Our customers build small electronic modules and still solder their wires and pins by hand, at uneven quality. We want to sell them a desktop automatic soldering robot with one iron and two tables, so that the operator loads one table while the other is soldered.

1. Volume is 400 machines a year. Works cost should stay under EUR 2,400.
2. Modules measure 46.5 x 44.5 x 4 mm. Joints lie up to 2 mm from the edge, and components stand up to 50 mm above them. Each table takes at least 16 modules on a removable carrier. Supply one spare carrier.
3. Each table carries 5 kg and the tool end 2 kg. Both horizontal directions run at 500 mm/s.
4. The iron reaches every joint from any side. Its tilt can be set from 12 to 21 degrees.
5. The iron works at 380 °C. It takes 0.8 mm solder wire from 500 g spools (60 mm across, 45 mm wide, 19.5 mm bore), fed at 40 mm/s or more. The tip is cleaned without the operator.
6. If the tip lands on a part it gives way by at least 4 mm, at no more than 8 N.
7. The tip returns to a taught point within 0.1 mm.
8. The machine stays within 1,100 mm width, 900 mm depth and 900 mm height with everything at its end of travel. It weighs at most 65 kg, for two people to lift.
9. Supply is 230 V single phase, 430 W in work, and compressed air at 0.5 MPa. It must take our teach pendant, which has a nine-pin D-sub plug.
10. An emergency stop takes power from all axes, and nothing may drop. Metal parts are earthed to IEC 60204-1.
11. We are a medium-sized machine builder with machining, sheet metal, welding, painting and assembly. Foundries, moulders, extruders, laminate shops, finishers, board makers and dealers in motion parts are within reach.

---

**What the modules and the iron ask for**

1. **Carrier and strokes.** Sixteen modules as 4 x 4 at 57 mm pitch need a carrier about 245 mm wide, and two of those make a wide machine. Three columns of six give 18 on a tray of 188 x 346 mm. The tip stands off the turning axis by 17 mm at 20 degrees of tilt and by 19.1 mm at 24. The last joint lies 163 mm from the tray's middle, so a table needs 163 + 19.1 = 182.1 mm each way. I give it 183, a stroke of 366 mm. Across, 78.5 + 19.1 = 97.6 mm is needed and 99 is there. X runs 488 mm in all, because it also reaches the tip cleaner at the left.

2. **Height.** The joints lie 201 mm above the bench. With Z at its top the tip is at 266 mm, so 65 mm is free for components. The stroke is 100 mm.

**Loading one table while the other works**

3. **Fixed bridge, two moving tables.** A turntable for two trays would be about 510 mm across and would fit. It provides no front-to-back axis, though, and it swings through the operator's hands. A travelling bridge would carry beam and head together and need a drive on each side. With two separate tables, one waits at the front while the head works over the other. The price is that the tip passes only 10 mm behind the left tray on its way to the cleaner. A hand there could be burnt: a light curtain before each table must hold it still and bar the head from its side during loading, at a distance to be worked out. Tip cleaning then waits until the left table is loaded.

**Speed at this price**

4. **Belts and steppers.** A ball screw of 10 mm lead turns at 3,000 rpm for 500 mm/s, where a stepper has little torque left, so it would want a servo. A 20-tooth pulley of 3 mm pitch moves 60 mm a turn and needs 500 rpm. The cost aim settles it: X, Z and both tables use the same size of motor, pulley, idler, belt anchor and 12 mm rails; only Z's motor has a brake.

5. **Force.** A table with its fixture is about 3.6 kg, and 8.6 kg loaded. At 4 m/s² it takes 8.6 x 4 = 34 N, and the drive is rated at 75 N. The loaded head is also about 8.6 kg. I take all of it at the shaft, some 94 mm in front of the X rails: 84 N x 94 mm over rails 50 mm apart is 158 N, or 79 N a block.

6. **Z must not drop.** About 1.1 kg of shaft and iron plus 2 kg of load is 30 N. The motor's 1 N m brake holds 1 / 0.00955 = 105 N at the belt. It is fed from behind the stop relay, so it shuts when the drives lose power.

**Turning a hot iron that also rises**

7. **Ball spline.** An R motor under the Z slide would hang near the iron and take height. Instead the shaft slides through a keyed nut in two 6806 bearings, and the R motor stays in the head. A 4 to 1 belt stage gives 1.1 N m at 600 degrees/s. The load, 2.8 kg at 60 mm, reached in 0.15 s, needs 0.0101 x 10.5 / 0.15 = 0.7 N m.

8. **Tilt and touch.** The iron's plate clamps on a slotted arc, from 9.6 to 24 degrees. The iron floats 5 mm on a short rail under a 0.27 N/mm spring. Its own 0.3 kg adds 2.8 N along the rail, which makes 4.1 to 5.5 N, or just under 6 N measured vertically.

9. **Wire.** A hardened 16 mm roller runs on the feed motor. At one turn a second its groove floor moves π x 15.4 = 48 mm. A ball bearing on a sprung lever presses the wire, and a finger tab opens the nip. A 600 mm loop of tube follows Z and R.

10. **Tip cleaning.** An air jet blows across the tip into a steel box. A shelf keeps the hose away from hot solder, and a stainless drawer draws out at the back.

**A frame for 400 a year**

11. **Extrusions instead of castings.** A cast base of 630 x 640 mm needs large faces machined on every machine. Nine aluminium sections carry their own screw ports, ribs and rail seats, and need only sawing, drilling, tapping and some routing. Dowels square the beds and stand the columns upright. Deck and side plates are 5 mm laser-cut 6061.

12. **Hot and splashed parts.** Trays, fixture plates and locators are phenolic laminate, which bears solder splashes and draws little heat from a joint. The needle collar is stainless steel.

**Power and leads**

13. **Two supplies.** A 150 W iron leaves 280 W of the 430 for the 24 V side. The heater has its own cord, fuse and transformer in a case on the left column, so a stop of the drives alone would leave it on. A relay in the transformer's 230 V feed, its coil fed from behind the stop relay, cuts it with them. Six stepper drivers, the controller board and the 350 W supply stand on the base's floor. Head leads rise through the left column and run in a drag chain on the beam, clamped at both ends.

**Making**
- Frame sections, beam, Y beds and covers: extruded 6063, sawn, drilled in jigs, anodised. Threads and screw seats that carry earth are cut after anodising, here and in the deck.
- X and Y carriages, the head's back and spindle plates, and most of the iron mount: milled 6061. Flat plates: laser-cut 6061.
- Head covers: 5052 sheet. Cleaner box and heater case: DC01 sheet, laser-cut, bent where needed, powder-coated.
- Trays and fixture plates: routed laminate.
- Bought: motors, drivers, rails, belts, spline, bearings, iron, switches, air parts.

**Assembly and service**
1. Screw members, fascia, rear member and side plates together. Fit the floor with its electrics.
2. Raise the columns and lower the beam, with its X drive in it, on their dowels.
3. Wire the base and close it with the deck.
4. Fit both Y units, then the cleaner and the heater.
5. Hang the head. Add chain, covers, feeder and iron.
6. Fit fixtures and trays, and aim the needle.

The Y units and the deck are screwed from above, so they lift off the standing machine; the cleaner comes off before the deck.

**Check against the brief**

The light curtains, the higher needle holder and iron slide, the spring balance for Z, and the earth leads of the Y carriages, Z carriage and hanger aren't in the model that follows yet; all of them hold up its release.
- Volume: met; no process needs more than 400 a year.
- Cost: not costed; it has to be worked out against the EUR 2,400 before release. Belts, steppers, the shared drive parts and the extrusions serve it.
- Modules: met, 18 a table; at least 63 mm free over the joints at any tilt; spare tray included.
- Loading one table while the other is soldered: missed until the light curtains guard the operator's hands; their distance has to be worked out.
- Loads and 500 mm/s: the drives meet them by calculation; sag under load is to be tested.
- Reach from any side: the strokes allow it at every tilt, with 0.7 mm to spare front to back and 1.2 mm across after the tray's play. Missed beside tall components: the wire needle's rod hangs about 26 mm above the tip and the iron's slide about 40 mm, so taller parts next to the joint block those sides. Both and the needle's collar must sit over 50 mm above the tip, with a steeper needle; the loss of stroke and free height has to be worked out. On the side to which the iron leans, a tall part within 19 mm of the joint still blocks it, even at 12 degrees: 10.3 mm of lean and 8.5 mm of sleeve nut. That limit must be agreed with the buyer.
- Tilt: met, 9.6 to 24 degrees. The arc isn't centred on the tip, so a change from one end to the other shifts the tip about 10 mm and the points must be taught again.
- 380 °C and cleaning: to be tested. Wire feed: met, 48 mm/s where 40 is asked. Spool: met, on a 19 mm spindle with 45.5 mm between collar and nut.
- Yielding tip: met, 5 mm along the iron, which is 4.6 mm in height at 24 degrees. Just under 6 N of the 8 allowed, calculated with the iron alone; friction to be tested. The tool end's 2 kg would add about 20 N on the floating slide, so it must be carried by the hanger.
- Return within 0.1 mm: to be tested. A full step is 60 / 200 = 0.3 mm, so it rests on microstepping. Without encoders a lost step shows only at the next homing.
- Size: met without the light curtains, 936 x 776 x 780 mm with tables and head at their ends and the pendant plugged in. The curtains may add at most 124 mm of depth; whether that is enough is to be worked out.
- Mass: 58 kg of 65, met without the light curtains and the spring balance. Their mass is to be worked out; 7 kg is left for them.
- 230 V, air and pendant: met, with a 230 V supply and transformer, a regulator for 0.05 to 0.8 MPa and a DE-9 socket. The heater cord has a GB 1002 plug; whether it suits the buyer's sockets must be asked. 430 W: to be tested. At peak the 24 V side and the iron take 10.5 x 24 + 150 = 402 W before the losses of supply and transformer. These have to be worked out, and the drivers' currents set lower if the sum is too high.
- Stop: met for power, which axes and heater lose together. That nothing may drop is missed: the brake sits on the motor, so a broken Z belt would let the shaft fall. A spring balance on the Z carriage, set just above the load, must then hold it up; its life is to be worked out.
- Earthing: studs on rear member, floor, fascia, deck, heater and chain bracket. Anodising insulates, so the screws that join floor to side members, these to the columns, the columns to the beam and the Y beds to the deck sit and grip on bare metal. The head runs on greased balls, so a lead from the beam through the chain earths it at the chain bracket, under which the back plate is left bare. Missed for the Y carriages with their table plates and for the Z carriage with shaft and hanger: they run on greased balls too, and need flexible earth leads that the model lacks. Continuity is to be tested.

design.py (build123d, millimetres) builds the pieces and their assembly, and ends with product, the parts list, where each made piece names the folder of its shop programs. Its other words: bodies: what moves as one, the first standing still; joins: how the copies of a body hold; joints: a tree, each at 0 in the pose drawn; stops: copies that meet at the end of a range; couples: gears, screws, belts and cables; springs: their two ends; cables: drawn only; order: each copy with the way it comes from, and how far; show: about six seconds of the product at work; beside: lies by the product; slings: cloth or cord fast to two bodies; yearly: how many are made in a year; spec: the ratings, loads, sizes and flows of such a product; drives: what moves each axis; tools: tool points with their payload. Part 1 of 5:

FILE: design.py
"""Desktop soldering robot: a fixed bridge with X, Z and R over two Y tables, all on steppers and toothed belts."""

import math
from collections import defaultdict, namedtuple

from build123d import *


UP, DOWN, LEFT, RIGHT, FRONT, BACK = (0, 0, 1), (0, 0, -1), (-1, 0, 0), (1, 0, 0), (0, -1, 0), (0, 1, 0)
BOTH = (-1, 1)
CUT = Mode.SUBTRACT

# ---------------------------------------------------------------- screws and their holes

PITCH = {3: 0.5, 4: 0.7, 5: 0.8, 6: 1, 8: 1.25}
TAP_DRILL = {3: 2.5, 4: 3.3, 5: 4.2, 6: 5, 8: 6.8}
CLEARANCE = {2.9: 3.4, 3: 3.4, 4: 4.5, 4.2: 4.6, 5: 5.5, 6: 6.6, 8: 9}
SINK = 2.24  # a countersink over its thread, ISO 10642
POINT = 0.3  # a 118 degree drill's point over its diameter
LEAD_IN = 0.5  # chamfer at the mouth of a bearing seat
TIGHT = 0.02  # an outer ring in aluminium, N7
CLINCH = {3: (4.2, 6.3, 1.5), 5: (6.4, 8.7, 2)}  # self-clinching nuts: shank, body, height
KEEPER = (3.2, 9, 0.8)  # DIN 9021 M3 washer that overlaps a bearing's outer ring
WASHERS = {4: (4.3, 9, 0.8), 5: (5.3, 10, 1), 8: (8.4, 16, 1.6)}  # ISO 7089
STUD_D, STUD_L, LUG_T, LOCK_T = 4, 12, 1, 0.5  # earth studs
DOWEL_D, DOWEL_L, DOWEL_SLIP = 4, 12, 0.1  # ISO 2338 m6: tight in one piece, a slip fit in the other
MOTOR_LEAD, SENSOR_LEAD, MAINS_LEAD, IRON_LEAD, HOSE, WIRE_TUBE = 4, 2.5, 5, 5, 4, 3
CLIP_WALL, CLIP_W, CLIP_REACH = 1, 10, 9  # a P-clip that grips a 5 mm cord
IRON_SOCKET_D, IRON_SOCKET_L, IRON_PLUG_L = 16, 11, 36  # GX16

Bore = namedtuple("Bore", "kind seats d depth")  # through, blind, flat, sunk, reamed, blind reamed, seat, tap or blind tap
Window = namedtuple("Window", "plane sketch depth")


def facing(point, way):
    return Location(Plane(point, z_dir=way))


class Screws(namedtuple("Screws", "kind d length seats")):
    """Like screws of one joint. A seat's z axis points out of the head."""

    def at(self, *places):
        return self._replace(seats=[place * seat for place in places for seat in self.seats])


def screws(kind, d, length, way, points):
    return Screws(kind, d, length, [facing(point, way) for point in points])


def holes(d, depth, way, points, kind="through"):
    return Bore(kind, [facing(point, way) for point in points], d, depth)


def clearance(joint, depth=None):
    return Bore("sunk" if joint.kind == "sunk" else "through", joint.seats, CLEARANCE[joint.d], depth or joint.length)


def over_head(joint, d, rise, kind="flat"):
    """A counterbore, or with "through" the driver's way through an outer wall."""
    return Bore(kind, [seat * Pos(0, 0, rise) for seat in joint.seats], d, rise)


def tapped(joint):
    return Bore("blind tap", joint.seats, joint.d, joint.length + 2 * PITCH[joint.d])


def tapped_through(joint, depth=None, start=0):
    return Bore("tap", [seat * Pos(0, 0, -start) for seat in joint.seats], joint.d, (depth or joint.length + 3) - start)


def dowels(way, points):
    """Their seats lie in the face where two pieces meet."""
    return screws("dowel", DOWEL_D, DOWEL_L, way, points)


def reamed(joint, above=0, below=0, kind="reamed", play=0):
    """A dowel's hole, from above its seat to below it."""
    return Bore(kind, [seat * Pos(0, 0, above) for seat in joint.seats], joint.d + play, above + below)


def clinched(joint, start, depth):
    """The hole for a self-clinching nut, in a sheet that begins start under the screw's head."""
    return Bore("reamed", [seat * Pos(0, 0, -start) for seat in joint.seats], CLINCH[joint.d][0], depth)


def stud_hole(place, depth):
    return Bore("reamed", [place * Rot(180, 0, 0)], STUD_D, depth)


def grid(xs, ys, zs):
    return [(x, y, z) for x in xs for y in ys for z in zs]


def about(middle, half):
    return middle - half, middle + half


def polar(r, degrees):
    return r * math.cos(math.radians(degrees)), r * math.sin(math.radians(degrees))


# ---------------------------------------------------------------- base

BASE_HALF = 315
FOOT_H, FOOT_D = 20, 50
FLOOR_T = 3
FLOOR_Z = FOOT_H + FLOOR_T
DECK_Z, DECK_T = 130, 5
DECK_FRONT, DECK_REAR, BASE_REAR = 16, 582, 598
SIDE_T, MEMBER_W = 5, 20
INNER_HALF = BASE_HALF - SIDE_T
DECK_HALF = INNER_HALF - MEMBER_W
DECK_PLAY = 0.5  # on each side, so that the deck drops into the screwed frame and lifts out
MEMBER_X = INNER_HALF - MEMBER_W / 2
MEMBER_WALL, PANEL_WALL = 2.5, 3
MEMBER_WEBS = (37, 71, 100, 110)  # they flank the columns' bolts
T_SLOT_W, T_SLOT_LIP, T_SLOT_ROOM, T_SLOT_DEEP = 8, 2, 14, 7.5
NOSE_Y, NOSE_TOP, NOSE_BOTTOM, APRON_Y = -44, 94, 72, -30
SLOPE_ANGLE = math.degrees(math.atan2(DECK_Z - NOSE_TOP, -NOSE_Y))
SLOPE = Pos(0, 0, DECK_Z) * Rot(SLOPE_ANGLE, 0, 0)  # on the control face, from its upper edge
FASCIA_PORTS = [(9, 123.5), (-37.5, 78.5), (-23.5, 62)]
REAR_PORTS = [(591.5, 123.5), (591.5, 28.5)]
CROSS_H, CROSS_PORT, CROSS_YS = 40, 11, (140, 360, 572)
CROSS_Z = DECK_Z - DECK_T - CROSS_H / 2
FEET = grid((-262, 262), (45, 545), [FOOT_H])

BUTTON_HOLE, STOP_HOLE, PANEL_NUT = 19, 16, 3
BUTTON_ROW, BUTTON_FIRST, BUTTON_PITCH = -27, 20, 48
STOP_X = BUTTON_FIRST + 4 * BUTTON_PITCH
BUTTON_XS = [-97, *(BUTTON_FIRST + k * BUTTON_PITCH for k in (0, 1, 2, 3, 5))]
KEYPAD_AT, KEYPAD_SIZE, KEYPAD_BODY = (-200, -28.5), (102, 38), (90, 28)
APRON_ROW, ROCKER_XS, ROCKER_HOLE, ROCKER = 37.5, (150, 228), (28, 22), (22, 17)
SOCKET_X, SOCKET_HOLE, SOCKET_SCREW = -237, (19, 11), 12.5  # DE-9
REAR_ROW, INLET_X, INLET_HOLE, FAN_X, GLAND_X, AIR_X = 59, 235, (28, 32), 0, -270, -200
REAR_FUSES = {"Brake fuse": 45, "Control fuse": 67, "Drive fuse": 89}
REAR_INSIDE = BASE_REAR - PANEL_WALL

COLUMN_W, COLUMN_FRONT, COLUMN_REAR, BRIDGE_TOP = 28, 398, 490, 571
COLUMN_WALL, COLUMN_FACE, COLUMN_WEBS, COLUMN_PORT_X = 3, 5, (408, 467), COLUMN_W / 2
COLUMN_GROOVES, COLUMN_ROWS, CAP_T = (411, 473), (420, 480), 2
DUCT_YS, DUCT_LOW, DUCT_HIGH = (438, 454), (55.5, 85.5), (541, 508)  # through the left column: one way for motor leads, one for signals
DUCT_D, SENSOR_HOLE, HOSE_HOLE, IRON_HOLE = 20, 9, 9, 16
GROMMET_WALL, GROMMET_TIGHT, GROMMET_LIP = 1.2, 0.4, 0.8

# Made for the right side; the left side's are their mirror images.
FASCIA_SCREWS = screws("button", 4, 16, RIGHT, [(BASE_HALF, y, z) for y, z in FASCIA_PORTS])
REAR_SCREWS = screws("button", 4, 16, RIGHT, [(BASE_HALF + LOCK_T, y, z) for y, z in REAR_PORTS])  # on toothed washers, which earth the side plates
CROSS_SCREWS = screws("button", 5, 35, RIGHT, grid([BASE_HALF], CROSS_YS, about(CROSS_Z, CROSS_PORT)))
COLUMN_BOLTS = screws("cap", 6, 40, RIGHT, grid([BASE_HALF + COLUMN_FACE], COLUMN_ROWS, (32, 105)))
COLUMN_DOWELS = dowels(LEFT, [(BASE_HALF + 1.5, y, z) for y, z in zip(COLUMN_ROWS, (120, 48))])  # they stand the column upright
CAP_SCREWS = screws("button", 3, 8, UP, grid([BASE_HALF + COLUMN_PORT_X], COLUMN_WEBS, [BRIDGE_TOP]))
FLOOR_SIDE_SCREWS = screws("button", 4, 8, DOWN, grid([MEMBER_X], (50, 299, 548), [FOOT_H]))
FLOOR_FRONT_SCREWS = screws("button", 3, 6, DOWN, [(0, APRON_Y + 10, FOOT_H)])
SOCKET_SCREWS = screws("cap", 3, 6, FRONT, grid(about(SOCKET_X, SOCKET_SCREW), [APRON_Y - 1], [APRON_ROW]))
INLET_SCREWS = screws("button", 3, 6, BACK, grid(about(INLET_X, 18), [BASE_REAR + 3], [REAR_ROW]))
FAN_SIZE, FAN_T, FAN_BOLTS = 50, 20, 20
FAN_SCREWS = screws("tapping", 4.2, 13, BACK, grid(about(FAN_X, FAN_BOLTS), [BASE_REAR], about(REAR_ROW, FAN_BOLTS)))
REGULATOR_Z, HOSE_X, HOSE_Z = 78, -250, 42
REGULATOR_SCREWS = screws("cap", 4, 10, FRONT, grid(about(AIR_X, 14), [REAR_INSIDE], [REGULATOR_Z]))


def mirrored(joint):
    flip = lambda v: (-v.X, v.Y, v.Z)
    return joint._replace(seats=[facing(flip(seat.position), flip(Plane(seat).z_dir)) for seat in joint.seats])


# ---------------------------------------------------------------- electrics on the floor

BOARD_AT, BOARD_SIZE, BOARD_T, STANDOFF_H = (0, 105), (150, 90), 1.6, 8
BOARD_Z = FOOT_H + STANDOFF_H
BOARD_HOLES = [(x, y) for x in (-70, 0, 70) for y in (-40, 40)]
# Where the first pin of each plug stands on the board.
DRIVER_PLUGS = [(x, 39) for x in (-60, -43, -26, 14, 31, 48)]
SENSOR_PLUGS = [(-69, 28), (-69, 14), (-69, 0), (-69, -14), (-56, 21), (-56, 7)]
PANEL_PLUGS = {"pendant": (-60, -39), "keypad": (-40, -39), "heater": (-22, -39), "buttons": (12, -39), "stop": (40, -39)}
POWER_PLUGS = {"supply": (68, -24), "drives": (68, -14), "valve": (69, -4), "brake": (69, 9), "fan": (69, 22)}
DRIVER_XS, DRIVER_Y = [-220 + 88 * k for k in range(6)], 270
SUPPLY_AT, RELAY_AT, TERMINALS_AT, VALVE_AT = (120, 430), (-40, 400), (-40, 352), (-230, 510)
MAINS_XS, MAINS_CLIP_YS = (262, 272), (110, 350)  # to the supply, from the inlet
BOARD_SCREWS = screws("pan", 3, 6, UP, [(BOARD_AT[0] + x, BOARD_AT[1] + y, BOARD_Z + BOARD_T) for x, y in BOARD_HOLES])
DRIVER_SCREWS = screws("cap", 3, 6, UP, grid([0], (-56, 56), [3]))
SUPPLY_SCREWS = screws("button", 4, 8, DOWN, grid((-75, 75), (-25, 25), [-FLOOR_T]))
RELAY_SCREWS = screws("cap", 3, 6, UP, grid((-30, 30), [0], [3]))
VALVE_SCREWS = screws("cap", 3, 25, UP, grid([0], (-10, 10), [22]))
# An earth stud's frame lies on the sheet's outer face; its terminal points along y.
FRAME_STUD = Location(Plane((INLET_X - 45, BASE_REAR, REAR_ROW + 10), x_dir=LEFT, z_dir=FRONT))
FLOOR_STUD = Pos(262, 505, FOOT_H) * Rot(0, 0, 90)
FASCIA_STUD = Pos(sum(ROCKER_XS) / 2, APRON_Y + 9.5, FLOOR_Z)
DECK_STUD = Pos(165, 420, DECK_Z) * Rot(0, 180, 0)  # under the right Y bed
MAINS_CLIPS = [Location(Plane((x, y, FLOOR_Z), x_dir=UP, z_dir=way)) for x, way in zip(MAINS_XS, (FRONT, BACK)) for y in MAINS_CLIP_YS]
CLIP_SCREW = screws("button", 3, 5, RIGHT, [(CLIP_WALL, CLIP_REACH, 0)])  # in a clip's frame
DRIVERS = [Pos(x, DRIVER_Y, FLOOR_Z) for x in DRIVER_XS]
SUPPLY, RELAY, TERMINALS, VALVE = (Pos(*at, FLOOR_Z) for at in (SUPPLY_AT, RELAY_AT, TERMINALS_AT, VALVE_AT))

# ---------------------------------------------------------------- the belt axis that X, Y and Z share
# Its own frame: y runs from the idler to the motor, z rises from the bed's underside.

CHANNEL_Z, CHANNEL_HALF, PAD_Z = 3, 19, 5
RAIL_X, RAIL_W, RAIL_H, RAIL_PITCH, RAIL_SEAT = 25, 12, 8, 25, 3.5  # MGN12
DATUM = (-CHANNEL_HALF, 1.5 - CHANNEL_HALF), (CHANNEL_Z - 1, PAD_Z + 1.5)  # a milled shoulder for the first rail; the carriage sets the second
BLOCK_W, BLOCK_L, BLOCK_H, BLOCK_HOLES, BLOCK_THREAD = 27, 35, 13, (10, 7.5), 3.5  # MGN12C
CARRIAGE_Z = PAD_Z + BLOCK_H
BELT_PITCH, PULLEY_TEETH, PULLEY_R, BELT_T, BELT_Z = 3, 20, 9.2, 1.5, (5, 15)
BELT_MID, FLANGE_R = sum(BELT_Z) / 2, 10.5
NEMA23, NEMA23_BOLTS, NEMA23_PILOT, NEMA23_L, NEMA23_SHAFT = 57, 47.14, 38.1, 56, 8
NEMA17, NEMA17_BOLTS, NEMA17_PILOT, NEMA17_L, NEMA17_SHAFT = 42.3, 31, 22, 40, 5
MOTOR_SOCKET, MOTOR_PLUG, PLUG_IN, PLUG_OUT = (16, 7), (13, 4.4), 5, 4
BRAKE_L, TENSION, MOTOR_PLATE, MOTOR_PLATE_T = 34, 2.5, 60, 5
ANCHOR_TEETH, ANCHOR_X, ANCHOR_BOTTOM, JAW_T, BELT_ROOM = 6, (0.5, 18.5), 4.7, 2, 0.3  # so many teeth hold each end of the belt
ANCHOR_L = 2 * ANCHOR_TEETH * BELT_PITCH
TOOTH_D, TOOTH_H, DOG = 1.8, 1.2, (2.5, 1)  # a 3M belt's tooth; an ISO 4028 screw's point
JAW_X = PULLEY_R + BELT_T
FLAG_T, FLAG_Z, FLAG_REACH, SENSOR_AHEAD, SENSOR_FOOT = 1, (9, 16), 33, 29, 3
BUFFER_D, BUFFER_H, BUFFER_STUD, OVERTRAVEL = 10, 18, (5, 5), 2
BUMPER, BUMPER_T = (24, 7), 10  # a pair takes a laden table from full speed in 2 mm
IDLER_HUB, IDLER_Z, IDLER_FLANGE, IDLER_NOTCH = (5, 8), (4, 16), 0.6, (18, 18)  # the notch in a carriage's end passes over the idler's screw

ANCHOR_SET_SCREWS = screws("dog", 4, 6, RIGHT, grid([JAW_X + JAW_T - DOG[1] + 6], about(0, ANCHOR_L / 4), [BELT_MID]))
FLAG_SCREWS = screws("cap", 3, 5, LEFT, grid([ANCHOR_X[0] - FLAG_T], (-3, 3), [sum(FLAG_Z) / 2]))
SENSOR_SCREWS = screws("cap", 3, 6, UP, grid((-3.7, 3.7), [-7], [SENSOR_FOOT]))
PULLEY_SCREW = screws("set", 4, 4, FRONT, [(0, -7.5, BELT_MID)])  # it ends under the teeth's roots
MOTOR_SCREWS = screws("sunk", 4, 10, UP, grid(about(0, NEMA23_BOLTS / 2), about(0, NEMA23_BOLTS / 2), [0]))
TENSION_SCREWS = screws("button", 4, 8, UP, [(x, y, CHANNEL_Z + WASHERS[4][2]) for x, y in ((-3.8, -24), (-11, 21), (11, 21))])  # they hold the motor's plate, clear of belt and anchor
IDLER_BOLT, IDLER_SCREW = (screws(kind, 5, length, UP, [(0, 0, IDLER_Z[1])]) for kind, length in (("button", 25), ("locked button", 20)))  # with a nut; into a thick bed

# rail: its ends; blocks: on each rail, from the anchor; home: where the anchor stands when its flag is seen, toward: the way the flag points; bottom: the bed's underside
Drive = namedtuple("Drive", "idler motor rail blocks plate home toward bottom")
Y_DRIVE = Drive(42, 527, (30, 556), (-55, 55), 4, 110, -1, 0)
X_DRIVE = Drive(-300, 282, (-306, 306), (-37, 37), 5, -244, -1, 0)
Z_DRIVE = Drive(54, 275, (101, 249), (37,), 5, 188, 1, -3)


def rail_holes(length):
    count = int((length - 15) // RAIL_PITCH) + 1
    return [(length - (count - 1) * RAIL_PITCH) / 2 + k * RAIL_PITCH for k in range(count)]


def rail_screws(drive):
    """Every third hole of a rail takes a screw, and both end holes."""
    ys = [drive.rail[0] + y for y in rail_holes(drive.rail[1] - drive.rail[0])]
    return screws("cap", 3, 8, UP, grid(about(0, RAIL_X), sorted({*ys[::3], ys[-1]}), [PAD_Z + RAIL_SEAT]))


def block_screws(drive):
    xs = [x for side in BOTH for x in about(side * RAIL_X, BLOCK_HOLES[0])]
    length = 8 if drive.plate == 5 else 6  # 3 mm go into the block; a thinner carriage is counterbored
    return screws("cap", 3, length, UP, grid(xs, [y for block in drive.blocks for y in about(block, BLOCK_HOLES[1])], [CARRIAGE_Z + length - 3]))


def anchor_screws(drive):
    return screws("cap", 3, 10, UP, grid([5], about(0, ANCHOR_L / 2 - 5), [CARRIAGE_Z + drive.plate]))


def sensor_place(drive):
    return Pos(0, drive.home + drive.toward * SENSOR_AHEAD, CHANNEL_Z) * Rot(0, 0, 180 * (drive.toward > 0))


def bumpers(drive, y, way):
    """A pair on the wall at y, level with the carriage."""
    return [Location(Plane((side * RAIL_X, y, CARRIAGE_Z + drive.plate / 2), x_dir=RIGHT, z_dir=way)) for side in BOTH]


def motor_socket(size, length, side):
    """The mouth of the socket on a motor's rear cap; side is -1 if it opens toward -y."""
    return Location(Plane((0, side * (size / 2 + PLUG_IN + 1), 6 - length), x_dir=RIGHT, z_dir=(0, side, 0)))


NEMA23_SOCKET, NEMA17_SOCKET = motor_socket(NEMA23, NEMA23_L, -1), motor_socket(NEMA17, NEMA17_L, 1)

# ---------------------------------------------------------------- tables

TABLE_X, Y_TRAVEL, Y_POSE = 125, 366, (33, 98)  # the tip reaches a tray's last pocket edges with the iron turned any way
Y_UNITS = [Pos(side * TABLE_X, 0, DECK_Z) for side in BOTH]
HOUSING_HALF, HOUSING_H, HOUSING_REAR, END_T = 57, 30, 570, 5
BED_ENDS = (DECK_FRONT + END_T, HOUSING_REAR - END_T)
BED_WALL, BED_SIDE_H, BED_PORT, BED_BOSS = 3, 17, (43, 8.5), 3.8
COVER_T, COVER_EDGE, COVER_PORT = 2.5, 23, (53.5, 26)
Y_CARRIAGE_L, RISER_X, RISER_TOP = 154, (60, 70), 38
TABLE_AHEAD, TABLE_SIZE, TABLE_T = 29, (150, 240), 8
FIXTURE_SIZE, FIXTURE_T, WAIST_L, WAIST_DEEP = (216, 374), 10, 96, 26
FIXTURE_Z = RISER_TOP + TABLE_T
TRAY_SIZE, TRAY_T, TRAY_R, TRAY_CHAMFER, TRAY_PLAY = (188, 346), 14, 6, 1, 0.2
POCKET, POCKET_DEEP, POCKET_PITCH, POCKET_COUNT, POCKET_EAR = (47, 45), 3, 57, (3, 6), 4.4
LOCATOR_L, LOCATOR_T, LOCATOR_R = 42, 8, 4
LOCATOR_LEAD, LOCATOR_SLOPE = 2.5, 30  # guides a tray that is set down aside
LOCATOR_W = (FIXTURE_SIZE[0] - TRAY_SIZE[0]) / 2 - TRAY_PLAY
LOCATORS = [Pos(x * FIXTURE_SIZE[0] / 2, y * FIXTURE_SIZE[1] / 2, FIXTURE_T) * Rot(0, 0, 90 * k) for k, (x, y) in enumerate([(-1, -1), (1, -1), (1, 1), (-1, 1)])]
SPARE_TRAY = Pos(592, 124, 0)

END_BED_SCREWS = screws("pan", 4, 12, FRONT, grid(about(0, BED_PORT[0]), [0], [BED_PORT[1]]))
END_COVER_SCREWS = screws("pan", 3, 12, FRONT, grid(about(0, COVER_PORT[0]), [0], [COVER_PORT[1]]))
END_PLATES = [Pos(0, DECK_FRONT, 0), Pos(0, HOUSING_REAR, 0) * Rot(0, 0, 180)]
BED_SCREWS = screws("button", 4, 10, UP, grid((-35, 35), (45, 305, 470), [PAD_Z]))  # from above, so that Y units and deck lift off the standing machine
BED_PIN, BED_SLOT_PIN = (dowels(UP, [(-35, y, 0)]) for y in (90, 440))  # they square the bed to the bridge: one in a hole, one in a slot
DECK_SCREWS = screws("sunk", 4, 12, UP, grid([x for side in BOTH for x in about(side * TABLE_X, 45)], [0], [DECK_Z]))
TABLE_SCREWS = screws("sunk", 4, 16, UP, grid(about(0, sum(RISER_X) / 2), (-60, 60), [FIXTURE_Z]))
FIXTURE_SCREWS = screws("sunk", 4, 16, UP, grid((-50, 50), (-100, 100), [FIXTURE_T]))
TABLE_DOWELS = dowels(UP, grid(about(0, sum(RISER_X) / 2), [0], [RISER_TOP]))
FIXTURE_DOWELS = dowels(UP, grid([0], (-100, 100), [0]))
LOCATOR_SCREWS = screws("cap", 3, 12, UP, [(x, y, LOCATOR_T - 3.2) for x, y in ((7, 7), (28, 7), (7, 28))])

# ---------------------------------------------------------------- bridge; in the frame of the X axis, whose x points down and whose z points to the front

BEAM_MID, BEAM_WEB_Y, BEAM_BOTTOM = 520.5, 428, 474
X_UNIT = Location(Plane((0, BEAM_WEB_Y, BEAM_MID), x_dir=DOWN, z_dir=FRONT))
BEAM_X = (BEAM_MID - BRIDGE_TOP, BEAM_MID - BEAM_BOTTOM)
BEAM_BACK, BEAM_LIP, BEAM_WALL, BEAM_MOUTH = BEAM_WEB_Y - COLUMN_REAR, 28, 4, 43.5
BEAM_PORTS = [(x, z) for x in (-42, 38) for z in (-7, -52)]
X_COVER_HALF, X_COVER_W, X_COVER_FLAT, X_COVER_T = 341, 36.5, 20, 6
X_COVER_Z = BEAM_WEB_Y - COLUMN_FRONT
X_RANGE, X_POSE = (-5, 483), -239
X_CARRIAGE_L, X_WALL, X_FLANGE, X_FACE = 118, (38, 42), (50, 32), 42
BEAM_SCREWS = screws("cap", 6, 20, RIGHT, [(BASE_HALF + COLUMN_FACE, BEAM_WEB_Y - z, BEAM_MID - x) for x, z in BEAM_PORTS])
BEAM_RESTS = dowels(LEFT, grid([BASE_HALF], (452, 484), [BEAM_BOTTOM - DOWEL_D / 2]))  # the beam is lowered on them
X_COVER_SCREWS = screws("button", 3, 10, FRONT, grid([337], [COLUMN_FRONT - X_COVER_T], about(BEAM_MID, 15)))
HATCH_Y, HATCH_HALF, HATCH_T = (226, BASE_HALF), 36, 1.5
HATCH_SCREWS = screws("button", 3, 6, DOWN, grid((-20, 20), [HATCH_Y[0] + 6], [BEAM_BACK - HATCH_T]))

CHAIN_Y, CHAIN_W, CHAIN_H, CHAIN_WALL, CHAIN_LINK = 454, 42, 18, 1.5, 20
CHAIN_FIXED, CHAIN_BEND, CHAIN_MOVING, CHAIN_TOP = -25, 55, -193, 668
CHAIN_TAB, CHAIN_SCREW_AT, CHAIN_CLAMP = 28, 20, 8  # each end bracket clamps the leads
CHAIN_LEADS = [(-13, MOTOR_LEAD), (-8.8, MOTOR_LEAD), (-4.6, MOTOR_LEAD), (-0.8, SENSOR_LEAD), (1.9, SENSOR_LEAD), (4.6, SENSOR_LEAD), (7.3, SENSOR_LEAD), (12, IRON_LEAD), (-16.6, SENSOR_LEAD)]
BEAM_LUG = Pos(-135, CHAIN_Y + CHAIN_LEADS[-1][0], BRIDGE_TOP) * Rot(0, 0, -90)  # the head's earth lead starts here, in line with its place in the chain
BEAM_LUG_SCREW = screws("button", 4, 8, UP, [(0, 0, LOCK_T + LUG_T)]).at(BEAM_LUG)
CHAIN_FIXED_SCREWS = screws("button", 3, 6, UP, grid([CHAIN_FIXED - CHAIN_SCREW_AT], about(CHAIN_Y, 10), [BRIDGE_TOP + CHAIN_WALL]))
CHAIN_MOVING_SCREWS = screws("button", 3, 5, DOWN, grid([CHAIN_MOVING - CHAIN_SCREW_AT], about(CHAIN_Y, 10), [CHAIN_TOP - CHAIN_WALL]))
BEAM_EXIT_X, BEAM_EXIT, WINDOW_R = -80, (50, 38), 6

# ---------------------------------------------------------------- head; its origin lies on the R axis, in the cover's lower edge

HEAD_AT = (-259, 322, 460)
HEAD = Pos(*HEAD_AT)
HEAD_MID, HEAD_HALF, HEAD_FRONT, HEAD_R, SKIN = 24, 58, -32, 15, 1.5
HEAD_H = 310
HEAD_X = about(HEAD_MID, HEAD_HALF)
BACK_X = about(HEAD_MID, HEAD_HALF - SKIN)
BACK_Y = (56, 56 + PAD_Z - Z_DRIVE.bottom)
Z_UNIT = Location(Plane((HEAD_MID, BACK_Y[0] + PAD_Z, 0), x_dir=RIGHT, z_dir=FRONT))
Z_RANGE, Z_POSE = (-85, 15), 173  # at the upper buffer the hanger is still 4 under the sole
Z_CARRIAGE_X, Z_CARRIAGE_Y = (-42, 50), (-18, 55)
Z_BUFFERS = [(46, Z_POSE + end + edge + side * (OVERTRAVEL + BUFFER_D / 2), PAD_Z) for end, edge, side in zip(Z_RANGE, Z_CARRIAGE_Y, BOTH)]
Z_FACE = BACK_Y[0] - BLOCK_H - Z_DRIVE.plate
SEAT_HALF, SEAT_Z, SEAT_BEARING, SHOULDER_T = 18, (164, 178), (12, 24, 6), 2  # 6901
SHAFT_D, SHAFT_MINOR, SHAFT_TRACK, SHAFT_END = 14.5, 11.7, 3.2, -45  # LBS15 ball spline: three crests
NUT_D, NUT_L, KEY_W, KEY_L, KEY_DEEP = 23, 40, 3.5, 20, 2  # its nut and key
KEY_X, KEY_PLAY = (NUT_D / 2 - KEY_DEEP, NUT_D / 2 - KEY_DEEP + KEY_W), 0.1
SPINDLE_X, SPINDLE_FRONT, SPINDLE_Z, SPINDLE_BEARING = (-30, 79), -27, (26, 42), (30, 42, 7)  # 6806
SHELF_T, SHELF_CORNER, R_MOTOR_X = 5, (29, 25), 54
SLEEVE_Z, SLEEVE_FLANGE, SLEEVE_SHOULDER, SLEEVE_BORE = (7, 55), 38, 33, 17
R_TEETH, R_PITCH, R_BELT_T, R_BELT_Z, R_HUB = (80, 20), 2, 1, (9, 15), 21
R_RADII = [round(n * R_PITCH / math.tau - 0.25, 2) for n in R_TEETH]
R_FLAG_R, R_FLAG_WALL, R_FLAG_T, R_FLAG_DROP = 27, 1.5, 2, 6
R_SENSOR = Pos(0, R_FLAG_R, SPINDLE_Z[1]) * Rot(0, 0, -90)
R_MOTOR = Pos(R_MOTOR_X, 0, SPINDLE_Z[0] + SHELF_T) * Rot(0, 180, 0)
HOOD_NOTCH_SIZE = (26, 34)
HOOD_REAR, HOOD_NOTCH, BRACKET_X, BRACKET_T, BRACKET_LEG = 162, 90, (-32, 57), 2, 20
BRACKET_Z = CHAIN_TOP - HEAD_AT[2]
BRACKET_WINDOW = (-2, CHAIN_Y - HEAD_AT[1], 50, 40)
BRACKET_STUD = Location(Plane((-4, 95, BRACKET_Z + BRACKET_T), x_dir=BACK, z_dir=DOWN))  # earths the head
HEAD_CABLE_HOLE, HEAD_CABLE_D = (-21, 270), 14

HEAD_SCREWS = screws("cap", 4, 16, FRONT, grid((-22, 68), [BACK_Y[0]], about(BEAM_MID - HEAD_AT[2], 45)))
SPINDLE_SCREWS = screws("cap", 5, 20, BACK, grid((-18, 24, 66), [BACK_Y[1]], [sum(SPINDLE_Z) / 2]))
HEAD_DOWELS = dowels(FRONT, [(x, BACK_Y[1], z) for x, z in zip(about(HEAD_MID, 35), about(BEAM_MID - HEAD_AT[2], 45))])
SPINDLE_DOWELS = dowels(BACK, grid(about(HEAD_MID, 21), [BACK_Y[0]], [sum(SPINDLE_Z) / 2]))
SEAT_SCREWS = screws("button", 4, 12, BACK, grid((-11, 11), [Z_FACE + Z_DRIVE.plate], [sum(SEAT_Z) / 2]))
SEAT_KEEPERS, SPINDLE_KEEPERS = (screws("button", 3, 6, UP, [(*polar(bearing[1] / 2 + 3.6, angle), top + KEEPER[2]) for angle in (45, 225)])
                                 for bearing, top in ((SEAT_BEARING, SEAT_Z[1]), (SPINDLE_BEARING, SPINDLE_Z[1])))
SHAFT_SCREW = screws("locked", 8, 16, UP, [(0, 0, SEAT_Z[1] + WASHERS[8][2])])
NEMA17_HOLES = grid(about(0, NEMA17_BOLTS / 2), about(0, NEMA17_BOLTS / 2), [5])
R_MOTOR_SCREWS = screws("cap", 3, 8, UP, NEMA17_HOLES).at(R_MOTOR)
R_FLAG_SCREWS = screws("button", 3, 8, UP, [(*polar(15.2, 60 + 120 * k), SLEEVE_Z[1] + R_FLAG_T) for k in range(3)])
R_PULLEY_SCREW = screws("set", 4, 5, FRONT, [(0, -SPINDLE_BEARING[0] / 2 - 5, R_HUB)])
R_PINION_SCREW = screws("set", 3, 4, FRONT, [(0, -6, R_HUB - 1)])
R_PINION = Pos(R_MOTOR_X, 0, 0)
COVER_SCREWS = [screws("button", 3, 8, way, grid([x], [sum(BACK_Y) / 2], (25, 157, 290))) for x, way in zip(HEAD_X, (LEFT, RIGHT))]
LID_SCREWS = screws("button", 3, 8, UP, grid(about(HEAD_MID, 45), [sum(BACK_Y) / 2], [HEAD_H]))
SOLE_SCREWS = screws("button", 3, 8, DOWN, grid(about(HEAD_MID, 32), [sum(BACK_Y) / 2], [0]))
BRACKET_SCREWS = screws("locked", 4, 8, BACK, grid((-20, 12), [BACK_Y[1] + BRACKET_T], [BRACKET_Z - 12]))
HOOD_SCREWS = screws("button", 3, 5, BACK, grid((-15, 40), [HOOD_REAR], [BRACKET_Z + 13]))
HEAD_CLIP = Pos(HEAD_X[1], 28, 14)

# ---------------------------------------------------------------- wire feeder, on the head

FEED_T, FEED_Z, FEED_LINK, FEED_MAST = 5, 122, (60, 200), (125, 225, 308)
FEED_FACE = BACK_Y[1]
ROLLER_AT, ROLLER_D, ROLLER_Y, ROLLER_GROOVE = (176.5, 165), 16, (47, 61), (3.15, 0.3)
WIRE_X, WIRE_Y = ROLLER_AT[0] + ROLLER_D / 2, 52
GUIDE_D, GUIDE_BORE, GUIDE_FUNNEL, GUIDE_GAP = 4, 1.5, 3.2, 6  # both guides reach to 6 from the nip
PINCH_BEARING = (5, 16, 5)  # 625
LEVER_X = ROLLER_AT[0] + (ROLLER_D + PINCH_BEARING[1]) / 2
LEVER_PIVOT, LEVER_TAIL, LEVER_W, LEVER_T, LEVER_OPEN = 191, 145, 12, 5, 6
TAB_Z, TAB_END = (178, 186), 255  # a finger lifts it to open the nip
PIVOT_L, PIVOT_SPACER, SHIM_T = 10, 4, 0.5
LEVER_Y = FEED_FACE - PIVOT_SPACER - LEVER_T - 0.05
FRAME_X, FRAME_Z, FRAME_WALL, FRAME_FRONT = (152, 225), (132, 204), 6, 40.5
TAB_STOP = LEVER_PIVOT + (TAB_Z[1] - LEVER_PIVOT) / math.cos(math.radians(LEVER_OPEN)) + (FRAME_X[1] - LEVER_X) * math.tan(math.radians(LEVER_OPEN))
TAB_NOTCH = (TAB_Z[0] - 1, TAB_STOP), 10  # in the frame's right wall: its height and its depth
SPOOL_AT, SPOOL_L, SPOOL_BORE = (158, 290), 45, 19.5
SPINDLE_D, SPINDLE_COLLAR, SPINDLE_L, SPINDLE_STUD, STUD_RELIEF, KNURLED_NUT = 19, (26, 3), 48.5, 16, (4.6, 2), 13.8
FEED_MOTOR = Location(Plane((ROLLER_AT[0], FEED_FACE + FEED_T, ROLLER_AT[1]), x_dir=RIGHT, z_dir=FRONT))
DETECTOR, DETECTOR_SIZE = Location(Plane((WIRE_X, FEED_FACE, 216), x_dir=RIGHT, z_dir=FRONT)), (14, 14, 18)
FEED_SPRING = dict(wire=0.7, outer=5, active_coils=12, free_length=21, fitted_length=17.5)
FEED_SPRING_AT = (LEVER_X + LEVER_W / 2, LEVER_Y + LEVER_T / 2, LEVER_TAIL)
FEED_SPRING_END = (FEED_SPRING_AT[0] + FEED_SPRING["fitted_length"], *FEED_SPRING_AT[1:])
PRESSURE_D, PRESSURE_L, PRESSURE_POINT, THIN_NUT = 5, 14, (3.4, 4), 2.5  # a knurled screw sets the pinch, from 20 to 30 N
PRESSURE_SCREW = facing((FEED_SPRING_END[0] + PRESSURE_L, *FEED_SPRING_AT[1:]), RIGHT)
HEAD_SOCKET = facing((104, FEED_FACE, 165), FRONT)
FEEDER_SCREWS = screws("cap", 4, 12, BACK, grid([71], [FEED_FACE + FEED_T], (135, 170, 190)))
FEED_MOTOR_SCREWS = screws("sunk", 3, 8, FRONT, [(ROLLER_AT[0] + x, FEED_FACE, ROLLER_AT[1] + z) for x, z, _ in NEMA17_HOLES])
FRAME_SCREWS = screws("cap", 3, 12, BACK, grid((FRAME_X[0] + 4, FRAME_X[1] - 4), [FEED_FACE + FEED_T], (FRAME_Z[0] + 3.5, FRAME_Z[1] - 3.5)))
THUMB_SCREWS = screws("thumb", 3, 6, FRONT, [(seat.position.X, FRAME_FRONT - SKIN, seat.position.Z) for seat in FRAME_SCREWS.seats[1:3]])
DETECTOR_SCREWS = screws("cap", 3, 8, UP, grid((-11, 11), [0], [SENSOR_FOOT]))
PINCH_SCREW = screws("button", 5, 10, FRONT, [(LEVER_X, LEVER_Y - SHIM_T - PINCH_BEARING[2], ROLLER_AT[1])])
ROLLER_SCREW = screws("set", 3, 5, FRONT, [(0, -7, 3.5)])
LEVER_SPIGOT = screws("set", 3, 10, RIGHT, [(FEED_SPRING_AT[0] + 5, *FEED_SPRING_AT[1:])])
SPOOL_SCREW = screws("cap", 6, 16, DOWN, [(0, 0, -FEED_T)])
SPOOL = facing((SPOOL_AT[0], FEED_FACE, SPOOL_AT[1]), FRONT)
ROLLER = FEED_MOTOR * Pos(0, 0, FEED_FACE + FEED_T - ROLLER_Y[1])

# ---------------------------------------------------------------- iron mount

HANGER_HALF, HANGER_Z, HANGER_FRONT, HANGER_SLIT = 15, (-37, -21), -16, 1.5
TONGUE_Y, TONGUE_END = (51, 59), -82
ARC_CENTRE, ARC_R, ARC_W, ARC_T, ARC_SLOT = (-6, -240), 173, 28, 6, 7
ARC_ENDS, SLOT_ENDS, ARC_ROWS, ARC_FIXING, ARC_SPARE = (-1, 27), (-2, 27), 9, (-0.5, 5.5), 27
TILT, TILT_RANGE = 20, (-10.4, 4)
TIP_OFF = (11, 37)  # the tip from the arc's centre: across the iron, along it
IRON = Pos(ARC_CENTRE[0], 0, ARC_CENTRE[1]) * Rot(0, TILT, 0) * Pos(TIP_OFF[0], 0, TIP_OFF[1])


def on_arc(r, angle):
    z, x = polar(r, angle)
    return ARC_CENTRE[0] + x, ARC_CENTRE[1] + z


# From here on in the iron's frame, except the hanger's and the arc's screws: its origin is the tip, z runs up the handle.
SHOE_X, SHOE_Z = -TIP_OFF[0], ARC_R - TIP_OFF[1]
SHOE_W, SHOE_Y, TENON_H, TENON_ANGLE, TILT_WASHER = 26, (39, 45), 3, 3, 2
TILT_X, TILT_Z, TILT_Y = (-35, 10), (52, 151), (33, 39)
FLOAT_X, FLOAT_Z, FLOAT_Y, FLOAT_GIVE = (-30, 15), (50, 99), (15, 20), 5
FLOAT_BLOCK, FLOAT_RAIL, LIMIT_AT, LIMIT_D = 86.5, (62, 117), (-21, 63), 6
BARREL_X, BARREL_W, BARREL_Z, BARREL_BORE = -27, 10, (104, 131), (6.5, 21)
BARREL_Y = sum(FLOAT_Y) / 2
FLOAT_SPRING = dict(wire=0.5, outer=6, active_coils=14, free_length=31, fitted_length=BARREL_Z[0] + BARREL_BORE[1] - FLOAT_Z[1])
HANDLE_D, NECK_D = 19, 13
ELEMENT_D, ELEMENT_Z = 6, (15, 60)
CLAMP_HALF, CLAMP_Z, CLAMP_GAP = 17, (80, 90), 1
COLLAR_Z, COLLAR_D, COLLAR_EAR, COLLAR_ARM = (52, 58), 22, (20, 7), (-32, 5)
ROD_D, ROD_HOLE, ROD_CHAMFER, ROD_X, NEEDLE_ROD = 5, 5.1, 0.4, -25, (23, 61)
SWIVEL_D, SWIVEL_Y = 8, (-9, 12)
SWIVELS, NEEDLE_ANGLE, NEEDLE_REACH, LINK_T = [(ROD_X, 37), (-39, 24)], 46, 34, 3
NEEDLE = Pos(SWIVELS[1][0], 0, SWIVELS[1][1]) * Rot(0, -NEEDLE_ANGLE, 0)
NEEDLE_AIM = round(NEEDLE_ANGLE - math.degrees(math.atan2(-SWIVELS[1][0], SWIVELS[1][1])))  # turned so far, it points at the tip
FLOAT_GUIDE = Location(Plane((0, TILT_Y[0], 0), x_dir=RIGHT, z_dir=FRONT))

PINCH_BOLT = screws("cap", 4, 30, RIGHT, [(HANGER_HALF, -11.5, sum(HANGER_Z) / 2)])
HANGER_KEY = screws("locked", 5, 10, LEFT, [(-HANGER_HALF - 0.5, 0, sum(HANGER_Z) / 2)])  # its tip stands in a seat in the shaft, which sets height and angle
ARC_SCREWS = screws("cap", 3, 12, BACK, [(x, TONGUE_Y[1], z) for x, z in (on_arc(r, a) for r in about(ARC_R, ARC_ROWS) for a in ARC_FIXING)])
TILT_SCREW = screws("cap", 5, 12, BACK, [(SHOE_X, TONGUE_Y[0] + TILT_WASHER, SHOE_Z)])
SHOE_SCREWS = screws("cap", 3, 8, FRONT, grid([SHOE_X], [TILT_Y[0] + 3], about(SHOE_Z, ARC_ROWS)))
FLOAT_RAIL_SCREWS = screws("cap", 3, 8, UP, [(0, FLOAT_RAIL[0] + y, RAIL_SEAT) for y in rail_holes(FLOAT_RAIL[1] - FLOAT_RAIL[0])]).at(FLOAT_GUIDE)
FLOAT_SCREWS = screws("sunk", 3, 8, FRONT, grid(about(0, BLOCK_HOLES[0]), [FLOAT_Y[0]], about(FLOAT_BLOCK, BLOCK_HOLES[1])))
FLOAT_SPIGOT = screws("set", 3, 10, UP, [(BARREL_X, BARREL_Y, FLOAT_Z[1] + 4)])
BARREL_SCREWS = screws("cap", 3, 12, BACK, grid([BARREL_X], [TILT_Y[1]], (108, 118)))
CLAMP_SCREWS = screws("cap", 3, 30, FRONT, grid((-12.5, 12.5), [-11], [sum(CLAMP_Z) / 2]))
COLLAR_SCREW = screws("cap", 3, 12, FRONT, [(15, -COLLAR_EAR[1], sum(COLLAR_Z) / 2)])
ROD_SCREW = screws("cap", 3, 8, LEFT, [(ROD_X - ROD_D / 2 - 8, 0, sum(COLLAR_Z) / 2)])
SWIVEL_SCREWS = screws("cap", 4, 8, FRONT, [(x, -ROD_D / 2 - 8, z) for x, z in SWIVELS])
LINK_SCREWS = screws("cap", 4, 8, BACK, [(x, SWIVEL_Y[1] + LINK_T, z) for x, z in SWIVELS])

# ---------------------------------------------------------------- tip cleaner; its origin is the middle of the box's lower front edge

STAND_X, STAND_Y, STAND_T, STAND_SLOTS = (-BASE_HALF, -200), (297, 452), 6, (352, 392)
CLEANER = Pos(-264.5, 302, DECK_Z + STAND_T)
BOX_HALF, BOX_L, BOX_H, BOX_LIP, BOX_BROW, BOX_MOUTH, BOX_T = 25.5, 145, 86, 72, 82, 63, 1
POST_Y, POST_Z, HOLDER_Z, HOLDER_W, HOLDER_DEEP = -8, (38, 86), (48, 65), 11, 14
HOLDER_FOOT = (25, 12, 4)
NOZZLE_AT, NOZZLE_D, NOZZLE_L = (-26, 1.5, 78.5), 7, 39
NOZZLE_DEEP, JET_AT, JET_D, JET_TURN, JET_DIP = 35, 34, 2, 27, 20  # the jet blows across the tip and down into the box
JET = Pos(0, 0, JET_AT) * Rot(JET_TURN - 90, 0, 0) * Rot(0, JET_DIP, 0)  # in the nozzle's frame
NOZZLE = Location(Plane(NOZZLE_AT, x_dir=DOWN, z_dir=RIGHT))
CROSS_CLAMP_Y, CROSS_CLAMP_Z = (-14, 7), (73, 88)
FITTING_AT = (-12.5, 18)
SHELF_Z, SHELF_LIP = 32, 5  # the hose runs under the shelf
DRAWER_HALF, DRAWER_Y, DRAWER_T, DRAWER_SIDE, DRAWER_BACK, DRAWER_PULL = 23.5, (1.5, 142.5), 1, 12, 46, 12
DECK_HOSE = (CLEANER.position.X + FITTING_AT[0], STAND_Y[1] + 25)
STAND_SCREWS = screws("button", 5, 12, UP, grid([-MEMBER_X], STAND_SLOTS, [DECK_Z + STAND_T]))
BOX_SCREWS = screws("sunk", 3, 10, DOWN, grid([8], (22, 120), [-STAND_T]))
HOLDER_SCREWS = screws("cap", 3, 8, FRONT, grid((-9, 9), [-HOLDER_FOOT[2]], [HOLDER_Z[0] + 6]))
POST_SCREWS = screws("cap", 3, 5, FRONT, grid([0], [POST_Y - ROD_D / 2 - 5], (HOLDER_Z[0] + 6, NOZZLE_AT[2])))
NOZZLE_SCREW = screws("cap", 3, 8, UP, [(0, NOZZLE_AT[1], NOZZLE_AT[2] + NOZZLE_D / 2 + 8)])

# ---------------------------------------------------------------- heater controller; its origin is the middle of its lower front edge

CASE_HALF, CASE_H, CASE_T, CASE_LIP = 56, 273, 1.2, 14
CASE_L = 180
HEATER_AT = (-BASE_HALF - COLUMN_W - CASE_HALF, 335, 222)
HEATER = Pos(*HEATER_AT)
DISPLAY_AT, DISPLAY_HOLE, DISPLAY_GLASS = (-1.5, 210), (44, 31), (39, 28)
KEY_Z, KEY_PITCH, KEY_HOLE = 173, 18.5, 9
POWER_AT, POWER_HOLE, SMALL_ROCKER = (27, 98.5), (19, 23), (19, 15)
CORD_GLANDS, HEATER_SOCKET, IRON_CABLE_Z = [(20, 240), (25, 70)], facing((-15, CASE_L, 70), BACK), 91
FUSE_AT, FUSE_L, SPACER_D = (-8, 240), 30, 8
PANEL_STUD = Location(Plane((-36, CASE_L, 240), x_dir=LEFT, z_dir=FRONT))
CASE_STUD = Pos(28, 117, CASE_H) * Rot(180, 0, 0)
TRANSFORMER_AT, POWER_BOARD_Z = (6, 75), 155
HEATER_RELAY, RELAY_FOOT = Pos(0, 148, CASE_T), 3  # cuts the heater when the drives are stopped
PLUG_AT, PLUG_H, CORD_D, CORD_END = (-335.5, 317, 225), 46, 6, CASE_L - 14
CORD_LOOP = [(-336, 319, 305), (-333, 324, 363), (-329, 325, 409), (-333, 326, 462), (-341, 326, 502), (-363, 323, 516), (-391, 320, 506), (-405, 318, 481), (-390, 316, 462), (-359, 315, 460),
             (-334, 316, 472), (-327, 336, 494), (-350, 375, 505), (-372, 450, 500), (-379, 535, 502), (-379, 572, 482)]
HEATER_FEET = grid(about(0, CASE_HALF - 9), (10, CASE_L - 10), [0])
HEATER_BOLTS = screws("cap", 5, 35, RIGHT, grid([-BASE_HALF], COLUMN_ROWS, (365, 464)))
CASE_SCREWS = [screws("tapping", 2.9, 6.5, way, grid([8 - CASE_HALF], (30, 150), [z])) for way, z in ((DOWN, 0), (UP, CASE_H))]
CASE_REAR_SCREWS = screws("tapping", 2.9, 6.5, BACK, grid([CASE_HALF - 8], [CASE_L], (40, 233)))
CASE_FRONT_SCREWS = screws("black tapping", 2.9, 6.5, FRONT, grid([CASE_HALF - 8], [0], (171, 262)))
TRANSFORMER_BOLT = screws("button", 5, 12, DOWN, [(*TRANSFORMER_AT, 0)])
POWER_BOARD_SCREWS = screws("button", 3, 6, BACK, grid((-35, 25), [CASE_L], about(POWER_BOARD_Z, 45)))


# ================================================================ sketches and features


def at_x(x):
    """Sketch in y and z; extrudes to the right."""
    return Plane.YZ.offset(x)


def at_y(y):
    """Sketch in x and z; extrudes to the front."""
    return Plane.XZ.offset(-y)


def at_z(z):
    return Plane.XY.offset(z)

def outline(*corners, r=0):
    """A face through corners (x, y) or (x, y, radius); r rounds those that give no radius."""
    points = [Vector(c[0], c[1]) for c in corners]
    ends, edges = [], []
    for k, (corner, here) in enumerate(zip(corners, points)):
        radius = corner[2] if len(corner) > 2 else r
        back, on = (points[k - 1] - here).normalized(), (points[(k + 1) % len(points)] - here).normalized()
        half = math.radians(back.get_angle(on)) / 2
        reach = radius / math.tan(half)
        crown = here + (back + on).normalized() * (radius / math.sin(half) - radius) if radius else None
        ends.append((here + back * reach, crown, here + on * reach))
    for (_, _, start), (first, crown, last) in zip([ends[-1], *ends], ends):
        if (first - start).length > 1e-6:
            edges.append(Edge.make_line(start, first))
        if crown is not None:
            edges.append(Edge.make_three_point_arc(first, crown, last))
    face = Face(Wire(edges))
    return face if face.normal_at().Z > 0 else -face


def oblong(xs, ys, r=0):
    return outline((xs[0], ys[0]), (xs[1], ys[0]), (xs[1], ys[1]), (xs[0], ys[1]), r=r)


def centred(size, at=(0, 0), r=0):
    return oblong(about(at[0], size[0] / 2), about(at[1], size[1] / 2), r)


def symmetric(*half, r=0):
    """An outline from its right half, listed from the bottom round to the top."""
    return outline(*half, *((-c[0], *c[1:]) for c in reversed(half)), r=r)


def folded(t, radius, *path):
    """The section of a bent sheet: path runs along one face, the metal lies to its left."""
    points = [Vector(*p) for p in path]
    ways = [(b - a).normalized() for a, b in zip(points, points[1:])]
    left = [Vector(-w.Y, w.X) for w in ways]
    near, far = [], []
    for k, p in enumerate(points):
        a, b = left[max(k - 1, 0)], left[min(k, len(left) - 1)]
        q = p + (a + b) * (t / (1 + a.dot(b)))
        turn = a.cross(b).Z
        near.append((p.X, p.Y, radius + t * (turn > 0) if turn else 0))
        far.append((q.X, q.Y, radius + t * (turn < 0) if turn else 0))
    return outline(*near, *reversed(far))


def slots(points, length, width, angle=90):
    with BuildSketch() as sketch:
        with Locations(*points):
            SlotCenterToCenter(length, width, rotation=angle)
    return sketch.sketch


def arc_slot(centre, radius, angles, width):
    """A slot along an arc; its angles count from straight up, clockwise."""
    with BuildSketch() as sketch:
        SlotArc(Edge.make_circle(radius, Plane((*centre, 0)), 90 - angles[1], 90 - angles[0]), width)
    return sketch.sketch


def screw_ports(d, ports):
    """Open screw ports in the section under way: (x, y, the angle toward which it opens)."""
    for x, y, angle in ports:
        with Locations(Pos(x, y) * Rot(0, 0, angle)):
            Circle(TAP_DRILL[d] / 2, mode=CUT)
            Rectangle(d + 1, 0.6 * TAP_DRILL[d], align=(Align.MIN, Align.CENTER), mode=CUT)


def pad(plane, face, amount, mode=Mode.ADD):
    """Extrudes a sketch from a plane into the piece under way."""
    extrude(plane * face, amount, plane.z_dir, mode=mode)


def block(xs, ys, zs, mode=Mode.ADD, r=0):
    pad(at_z(zs[0]), oblong(xs, ys, r), zs[1] - zs[0], mode)


def pin(d, start, way, length, mode=Mode.ADD):
    with Locations(facing(start, way)):
        Cylinder(d / 2, length, align=(Align.CENTER, Align.CENTER, Align.MIN), mode=mode)


def turned(*profile, mode=Mode.ADD):
    """Revolves (radius, z) corners about z."""
    revolve(Plane.XZ * outline(*profile), Axis.Z, mode=mode)


def hexagon(across_flats, zs, mode=Mode.ADD):
    pad(at_z(zs[0]), outline(*(polar(across_flats / math.sqrt(3), 60 * k) for k in range(6))), zs[1] - zs[0], mode)


def bore_section(bore):
    """Half of a hole's section, from its mouth down."""
    r, depth = bore.d / 2, bore.depth
    if bore.kind == "sunk":
        mouth = SINK * next(d for d in PITCH if CLEARANCE[d] == bore.d) / 2
        wall = [(mouth, 0), (r, r - mouth), (r, -depth), (0, -depth)]
    elif bore.kind == "seat":
        wall = [(r + LEAD_IN, 0), (r, -LEAD_IN), (r, -depth), (0, -depth)]
    elif bore.kind in ("blind", "blind reamed"):
        wall = [(r, 0), (r, -depth), (0, -depth - POINT * bore.d)]
    elif bore.kind == "blind tap":
        core, end = TAP_DRILL[bore.d], depth + 2 * PITCH[bore.d]
        wall = [(r, 0), (r, -depth), (core / 2, -depth), (core / 2, -end), (0, -end - POINT * core)]
    else:
        wall = [(r, 0), (r, -depth), (0, -depth)]
    return Plane.XZ * outline((0, 0), *wall)


def machined(part, *features):
    """Cuts holes and windows in the piece under way, and keeps them and the blank with it for its programs."""
    blank = part.part
    for feature in features:
        if isinstance(feature, Window):
            pad(feature.plane.offset(-feature.depth), feature.sketch, feature.depth, CUT)
        else:
            with Locations(*feature.seats):
                add(Solid.revolve(bore_section(feature), 360, Axis.Z), mode=CUT)
    part.part.blank, part.part.features = blank, features


def drive_features(drive):
    """What the bed of a belt axis needs: tapped holes for rails and sensor, the idler's hole, and slots in which the motor's plate is drawn back."""
    top, floor, idler = at_z(CHANNEL_Z), CHANNEL_Z - drive.bottom, [(0, drive.idler, CHANNEL_Z)]
    bolts = [(seat.position.X, drive.motor + seat.position.Y) for seat in TENSION_SCREWS.seats]
    return [
        tapped_through(rail_screws(drive), PAD_Z + RAIL_SEAT - drive.bottom),
        tapped_through(SENSOR_SCREWS.at(sensor_place(drive)), SENSOR_FOOT + floor),
        holes(IDLER_SCREW.d, floor, UP, idler, "tap") if drive.bottom else holes(IDLER_BOLT.d + 0.2, floor, UP, idler),
        holes(5.5, floor, UP, [sensor_place(drive).position]),
        Window(top, slots([(0, drive.motor)], 2 * TENSION, 2 * FLANGE_R + 2), CHANNEL_Z),
        Window(top, slots(bolts, 2 * TENSION, CLEARANCE[4]), CHANNEL_Z),
    ]


def motor_way(drive):
    """The length of an opening that passes a motor with its plate and its plug."""
    return drive.motor - NEMA23 / 2 - PLUG_IN - PLUG_OUT - TENSION - 2, drive.motor + MOTOR_PLATE / 2 + TENSION + 1


def idler_notch(end, top):
    """Cuts it in a carriage's end."""
    block(about(0, IDLER_NOTCH[0] / 2), about(end, IDLER_NOTCH[1]), (CARRIAGE_Z, top), CUT, r=IDLER_NOTCH[0] / 2 - 0.5)


# ================================================================ base


def make_side_member():
    half, top = MEMBER_W / 2, DECK_Z
    inside = half - MEMBER_WALL
    floors = [FLOOR_Z + 5, *(z + side * MEMBER_WALL / 2 for z in MEMBER_WEBS for side in BOTH), top - T_SLOT_DEEP - MEMBER_WALL]
    here = Pos(-MEMBER_X, 0, 0)
    with BuildPart() as part:
        with BuildSketch(at_y(DECK_REAR)):
            add(oblong((-half, half), (FLOOR_Z, top), 0.5))
            add(centred((T_SLOT_W, 2 * T_SLOT_LIP + 1), (0, top)), mode=CUT)
            add(oblong(about(0, T_SLOT_ROOM / 2), (top - T_SLOT_DEEP, top - T_SLOT_LIP), 0.5), mode=CUT)
            for chamber in zip(floors[::2], floors[1::2]):
                add(oblong((-inside, inside), chamber, 1), mode=CUT)
        extrude(amount=DECK_REAR - DECK_FRONT)
        machined(part, clearance(CROSS_SCREWS.at(here)), clearance(COLUMN_BOLTS.at(here)), tapped_through(FLOOR_SIDE_SCREWS.at(here), 8),
                 holes(DUCT_D + 1, MEMBER_W, RIGHT, [(half, *at) for at in zip(DUCT_YS, DUCT_LOW)]))
    return part.part


def make_cross_member():
    """Carries the deck."""
    ends = [screws("button", 5, 10, way, grid([side * DECK_HALF], [0], about(0, CROSS_PORT))) for side, way in zip(BOTH, (LEFT, RIGHT))]
    with BuildPart() as part:
        with BuildSketch(at_x(-DECK_HALF)):
            RectangleRounded(MEMBER_W, CROSS_H, 0.5)
            RectangleRounded(MEMBER_W - 2 * MEMBER_WALL, CROSS_H - 2 * MEMBER_WALL, 1, mode=CUT)
            for side in BOTH:
                add(outline((-4, side * (CROSS_H / 2 - 1)), (4, side * (CROSS_H / 2 - 1)), (4, side * (CROSS_PORT - 4), 3.5), (-4, side * (CROSS_PORT - 4), 3.5)))
            screw_ports(5, [(0, side * CROSS_PORT, -90 * side) for side in BOTH])
        extrude(amount=2 * DECK_HALF)
        machined(part, *map(tapped_through, ends), tapped_through(DECK_SCREWS.at(Pos(0, 0, -CROSS_Z)), DECK_T + CROSS_H / 2 - CROSS_PORT + 4))
    return part.part


def nose(inset=0):
    """The front of the base in y and z, from the deck down."""
    lean = inset * math.tan(math.radians(SLOPE_ANGLE / 2)), inset * math.tan(math.radians(45 - SLOPE_ANGLE / 2))
    return [(lean[0], DECK_Z - inset, 4 - inset), (NOSE_Y + inset, NOSE_TOP - lean[1], 4 - inset), (NOSE_Y + inset, NOSE_BOTTOM + inset, 1), (APRON_Y + inset, NOSE_BOTTOM + inset, 0.5)]


def make_side_plate():
    here = Pos(-INNER_HALF, 0, 0)
    with BuildPart() as part:
        pad(at_x(0), outline((BASE_REAR, FOOT_H, 1), (BASE_REAR, DECK_Z, 1), *nose(), (APRON_Y, FOOT_H, 1)), SIDE_T)
        machined(part, *(clearance(joint.at(here)) for joint in (FASCIA_SCREWS, REAR_SCREWS, CROSS_SCREWS, COLUMN_BOLTS)), reamed(COLUMN_DOWELS.at(here), above=DOWEL_L, play=DOWEL_SLIP),
                 holes(DUCT_D + 1, SIDE_T, RIGHT, [(SIDE_T, *at) for at in zip(DUCT_YS, DUCT_LOW)]))
    return part.part
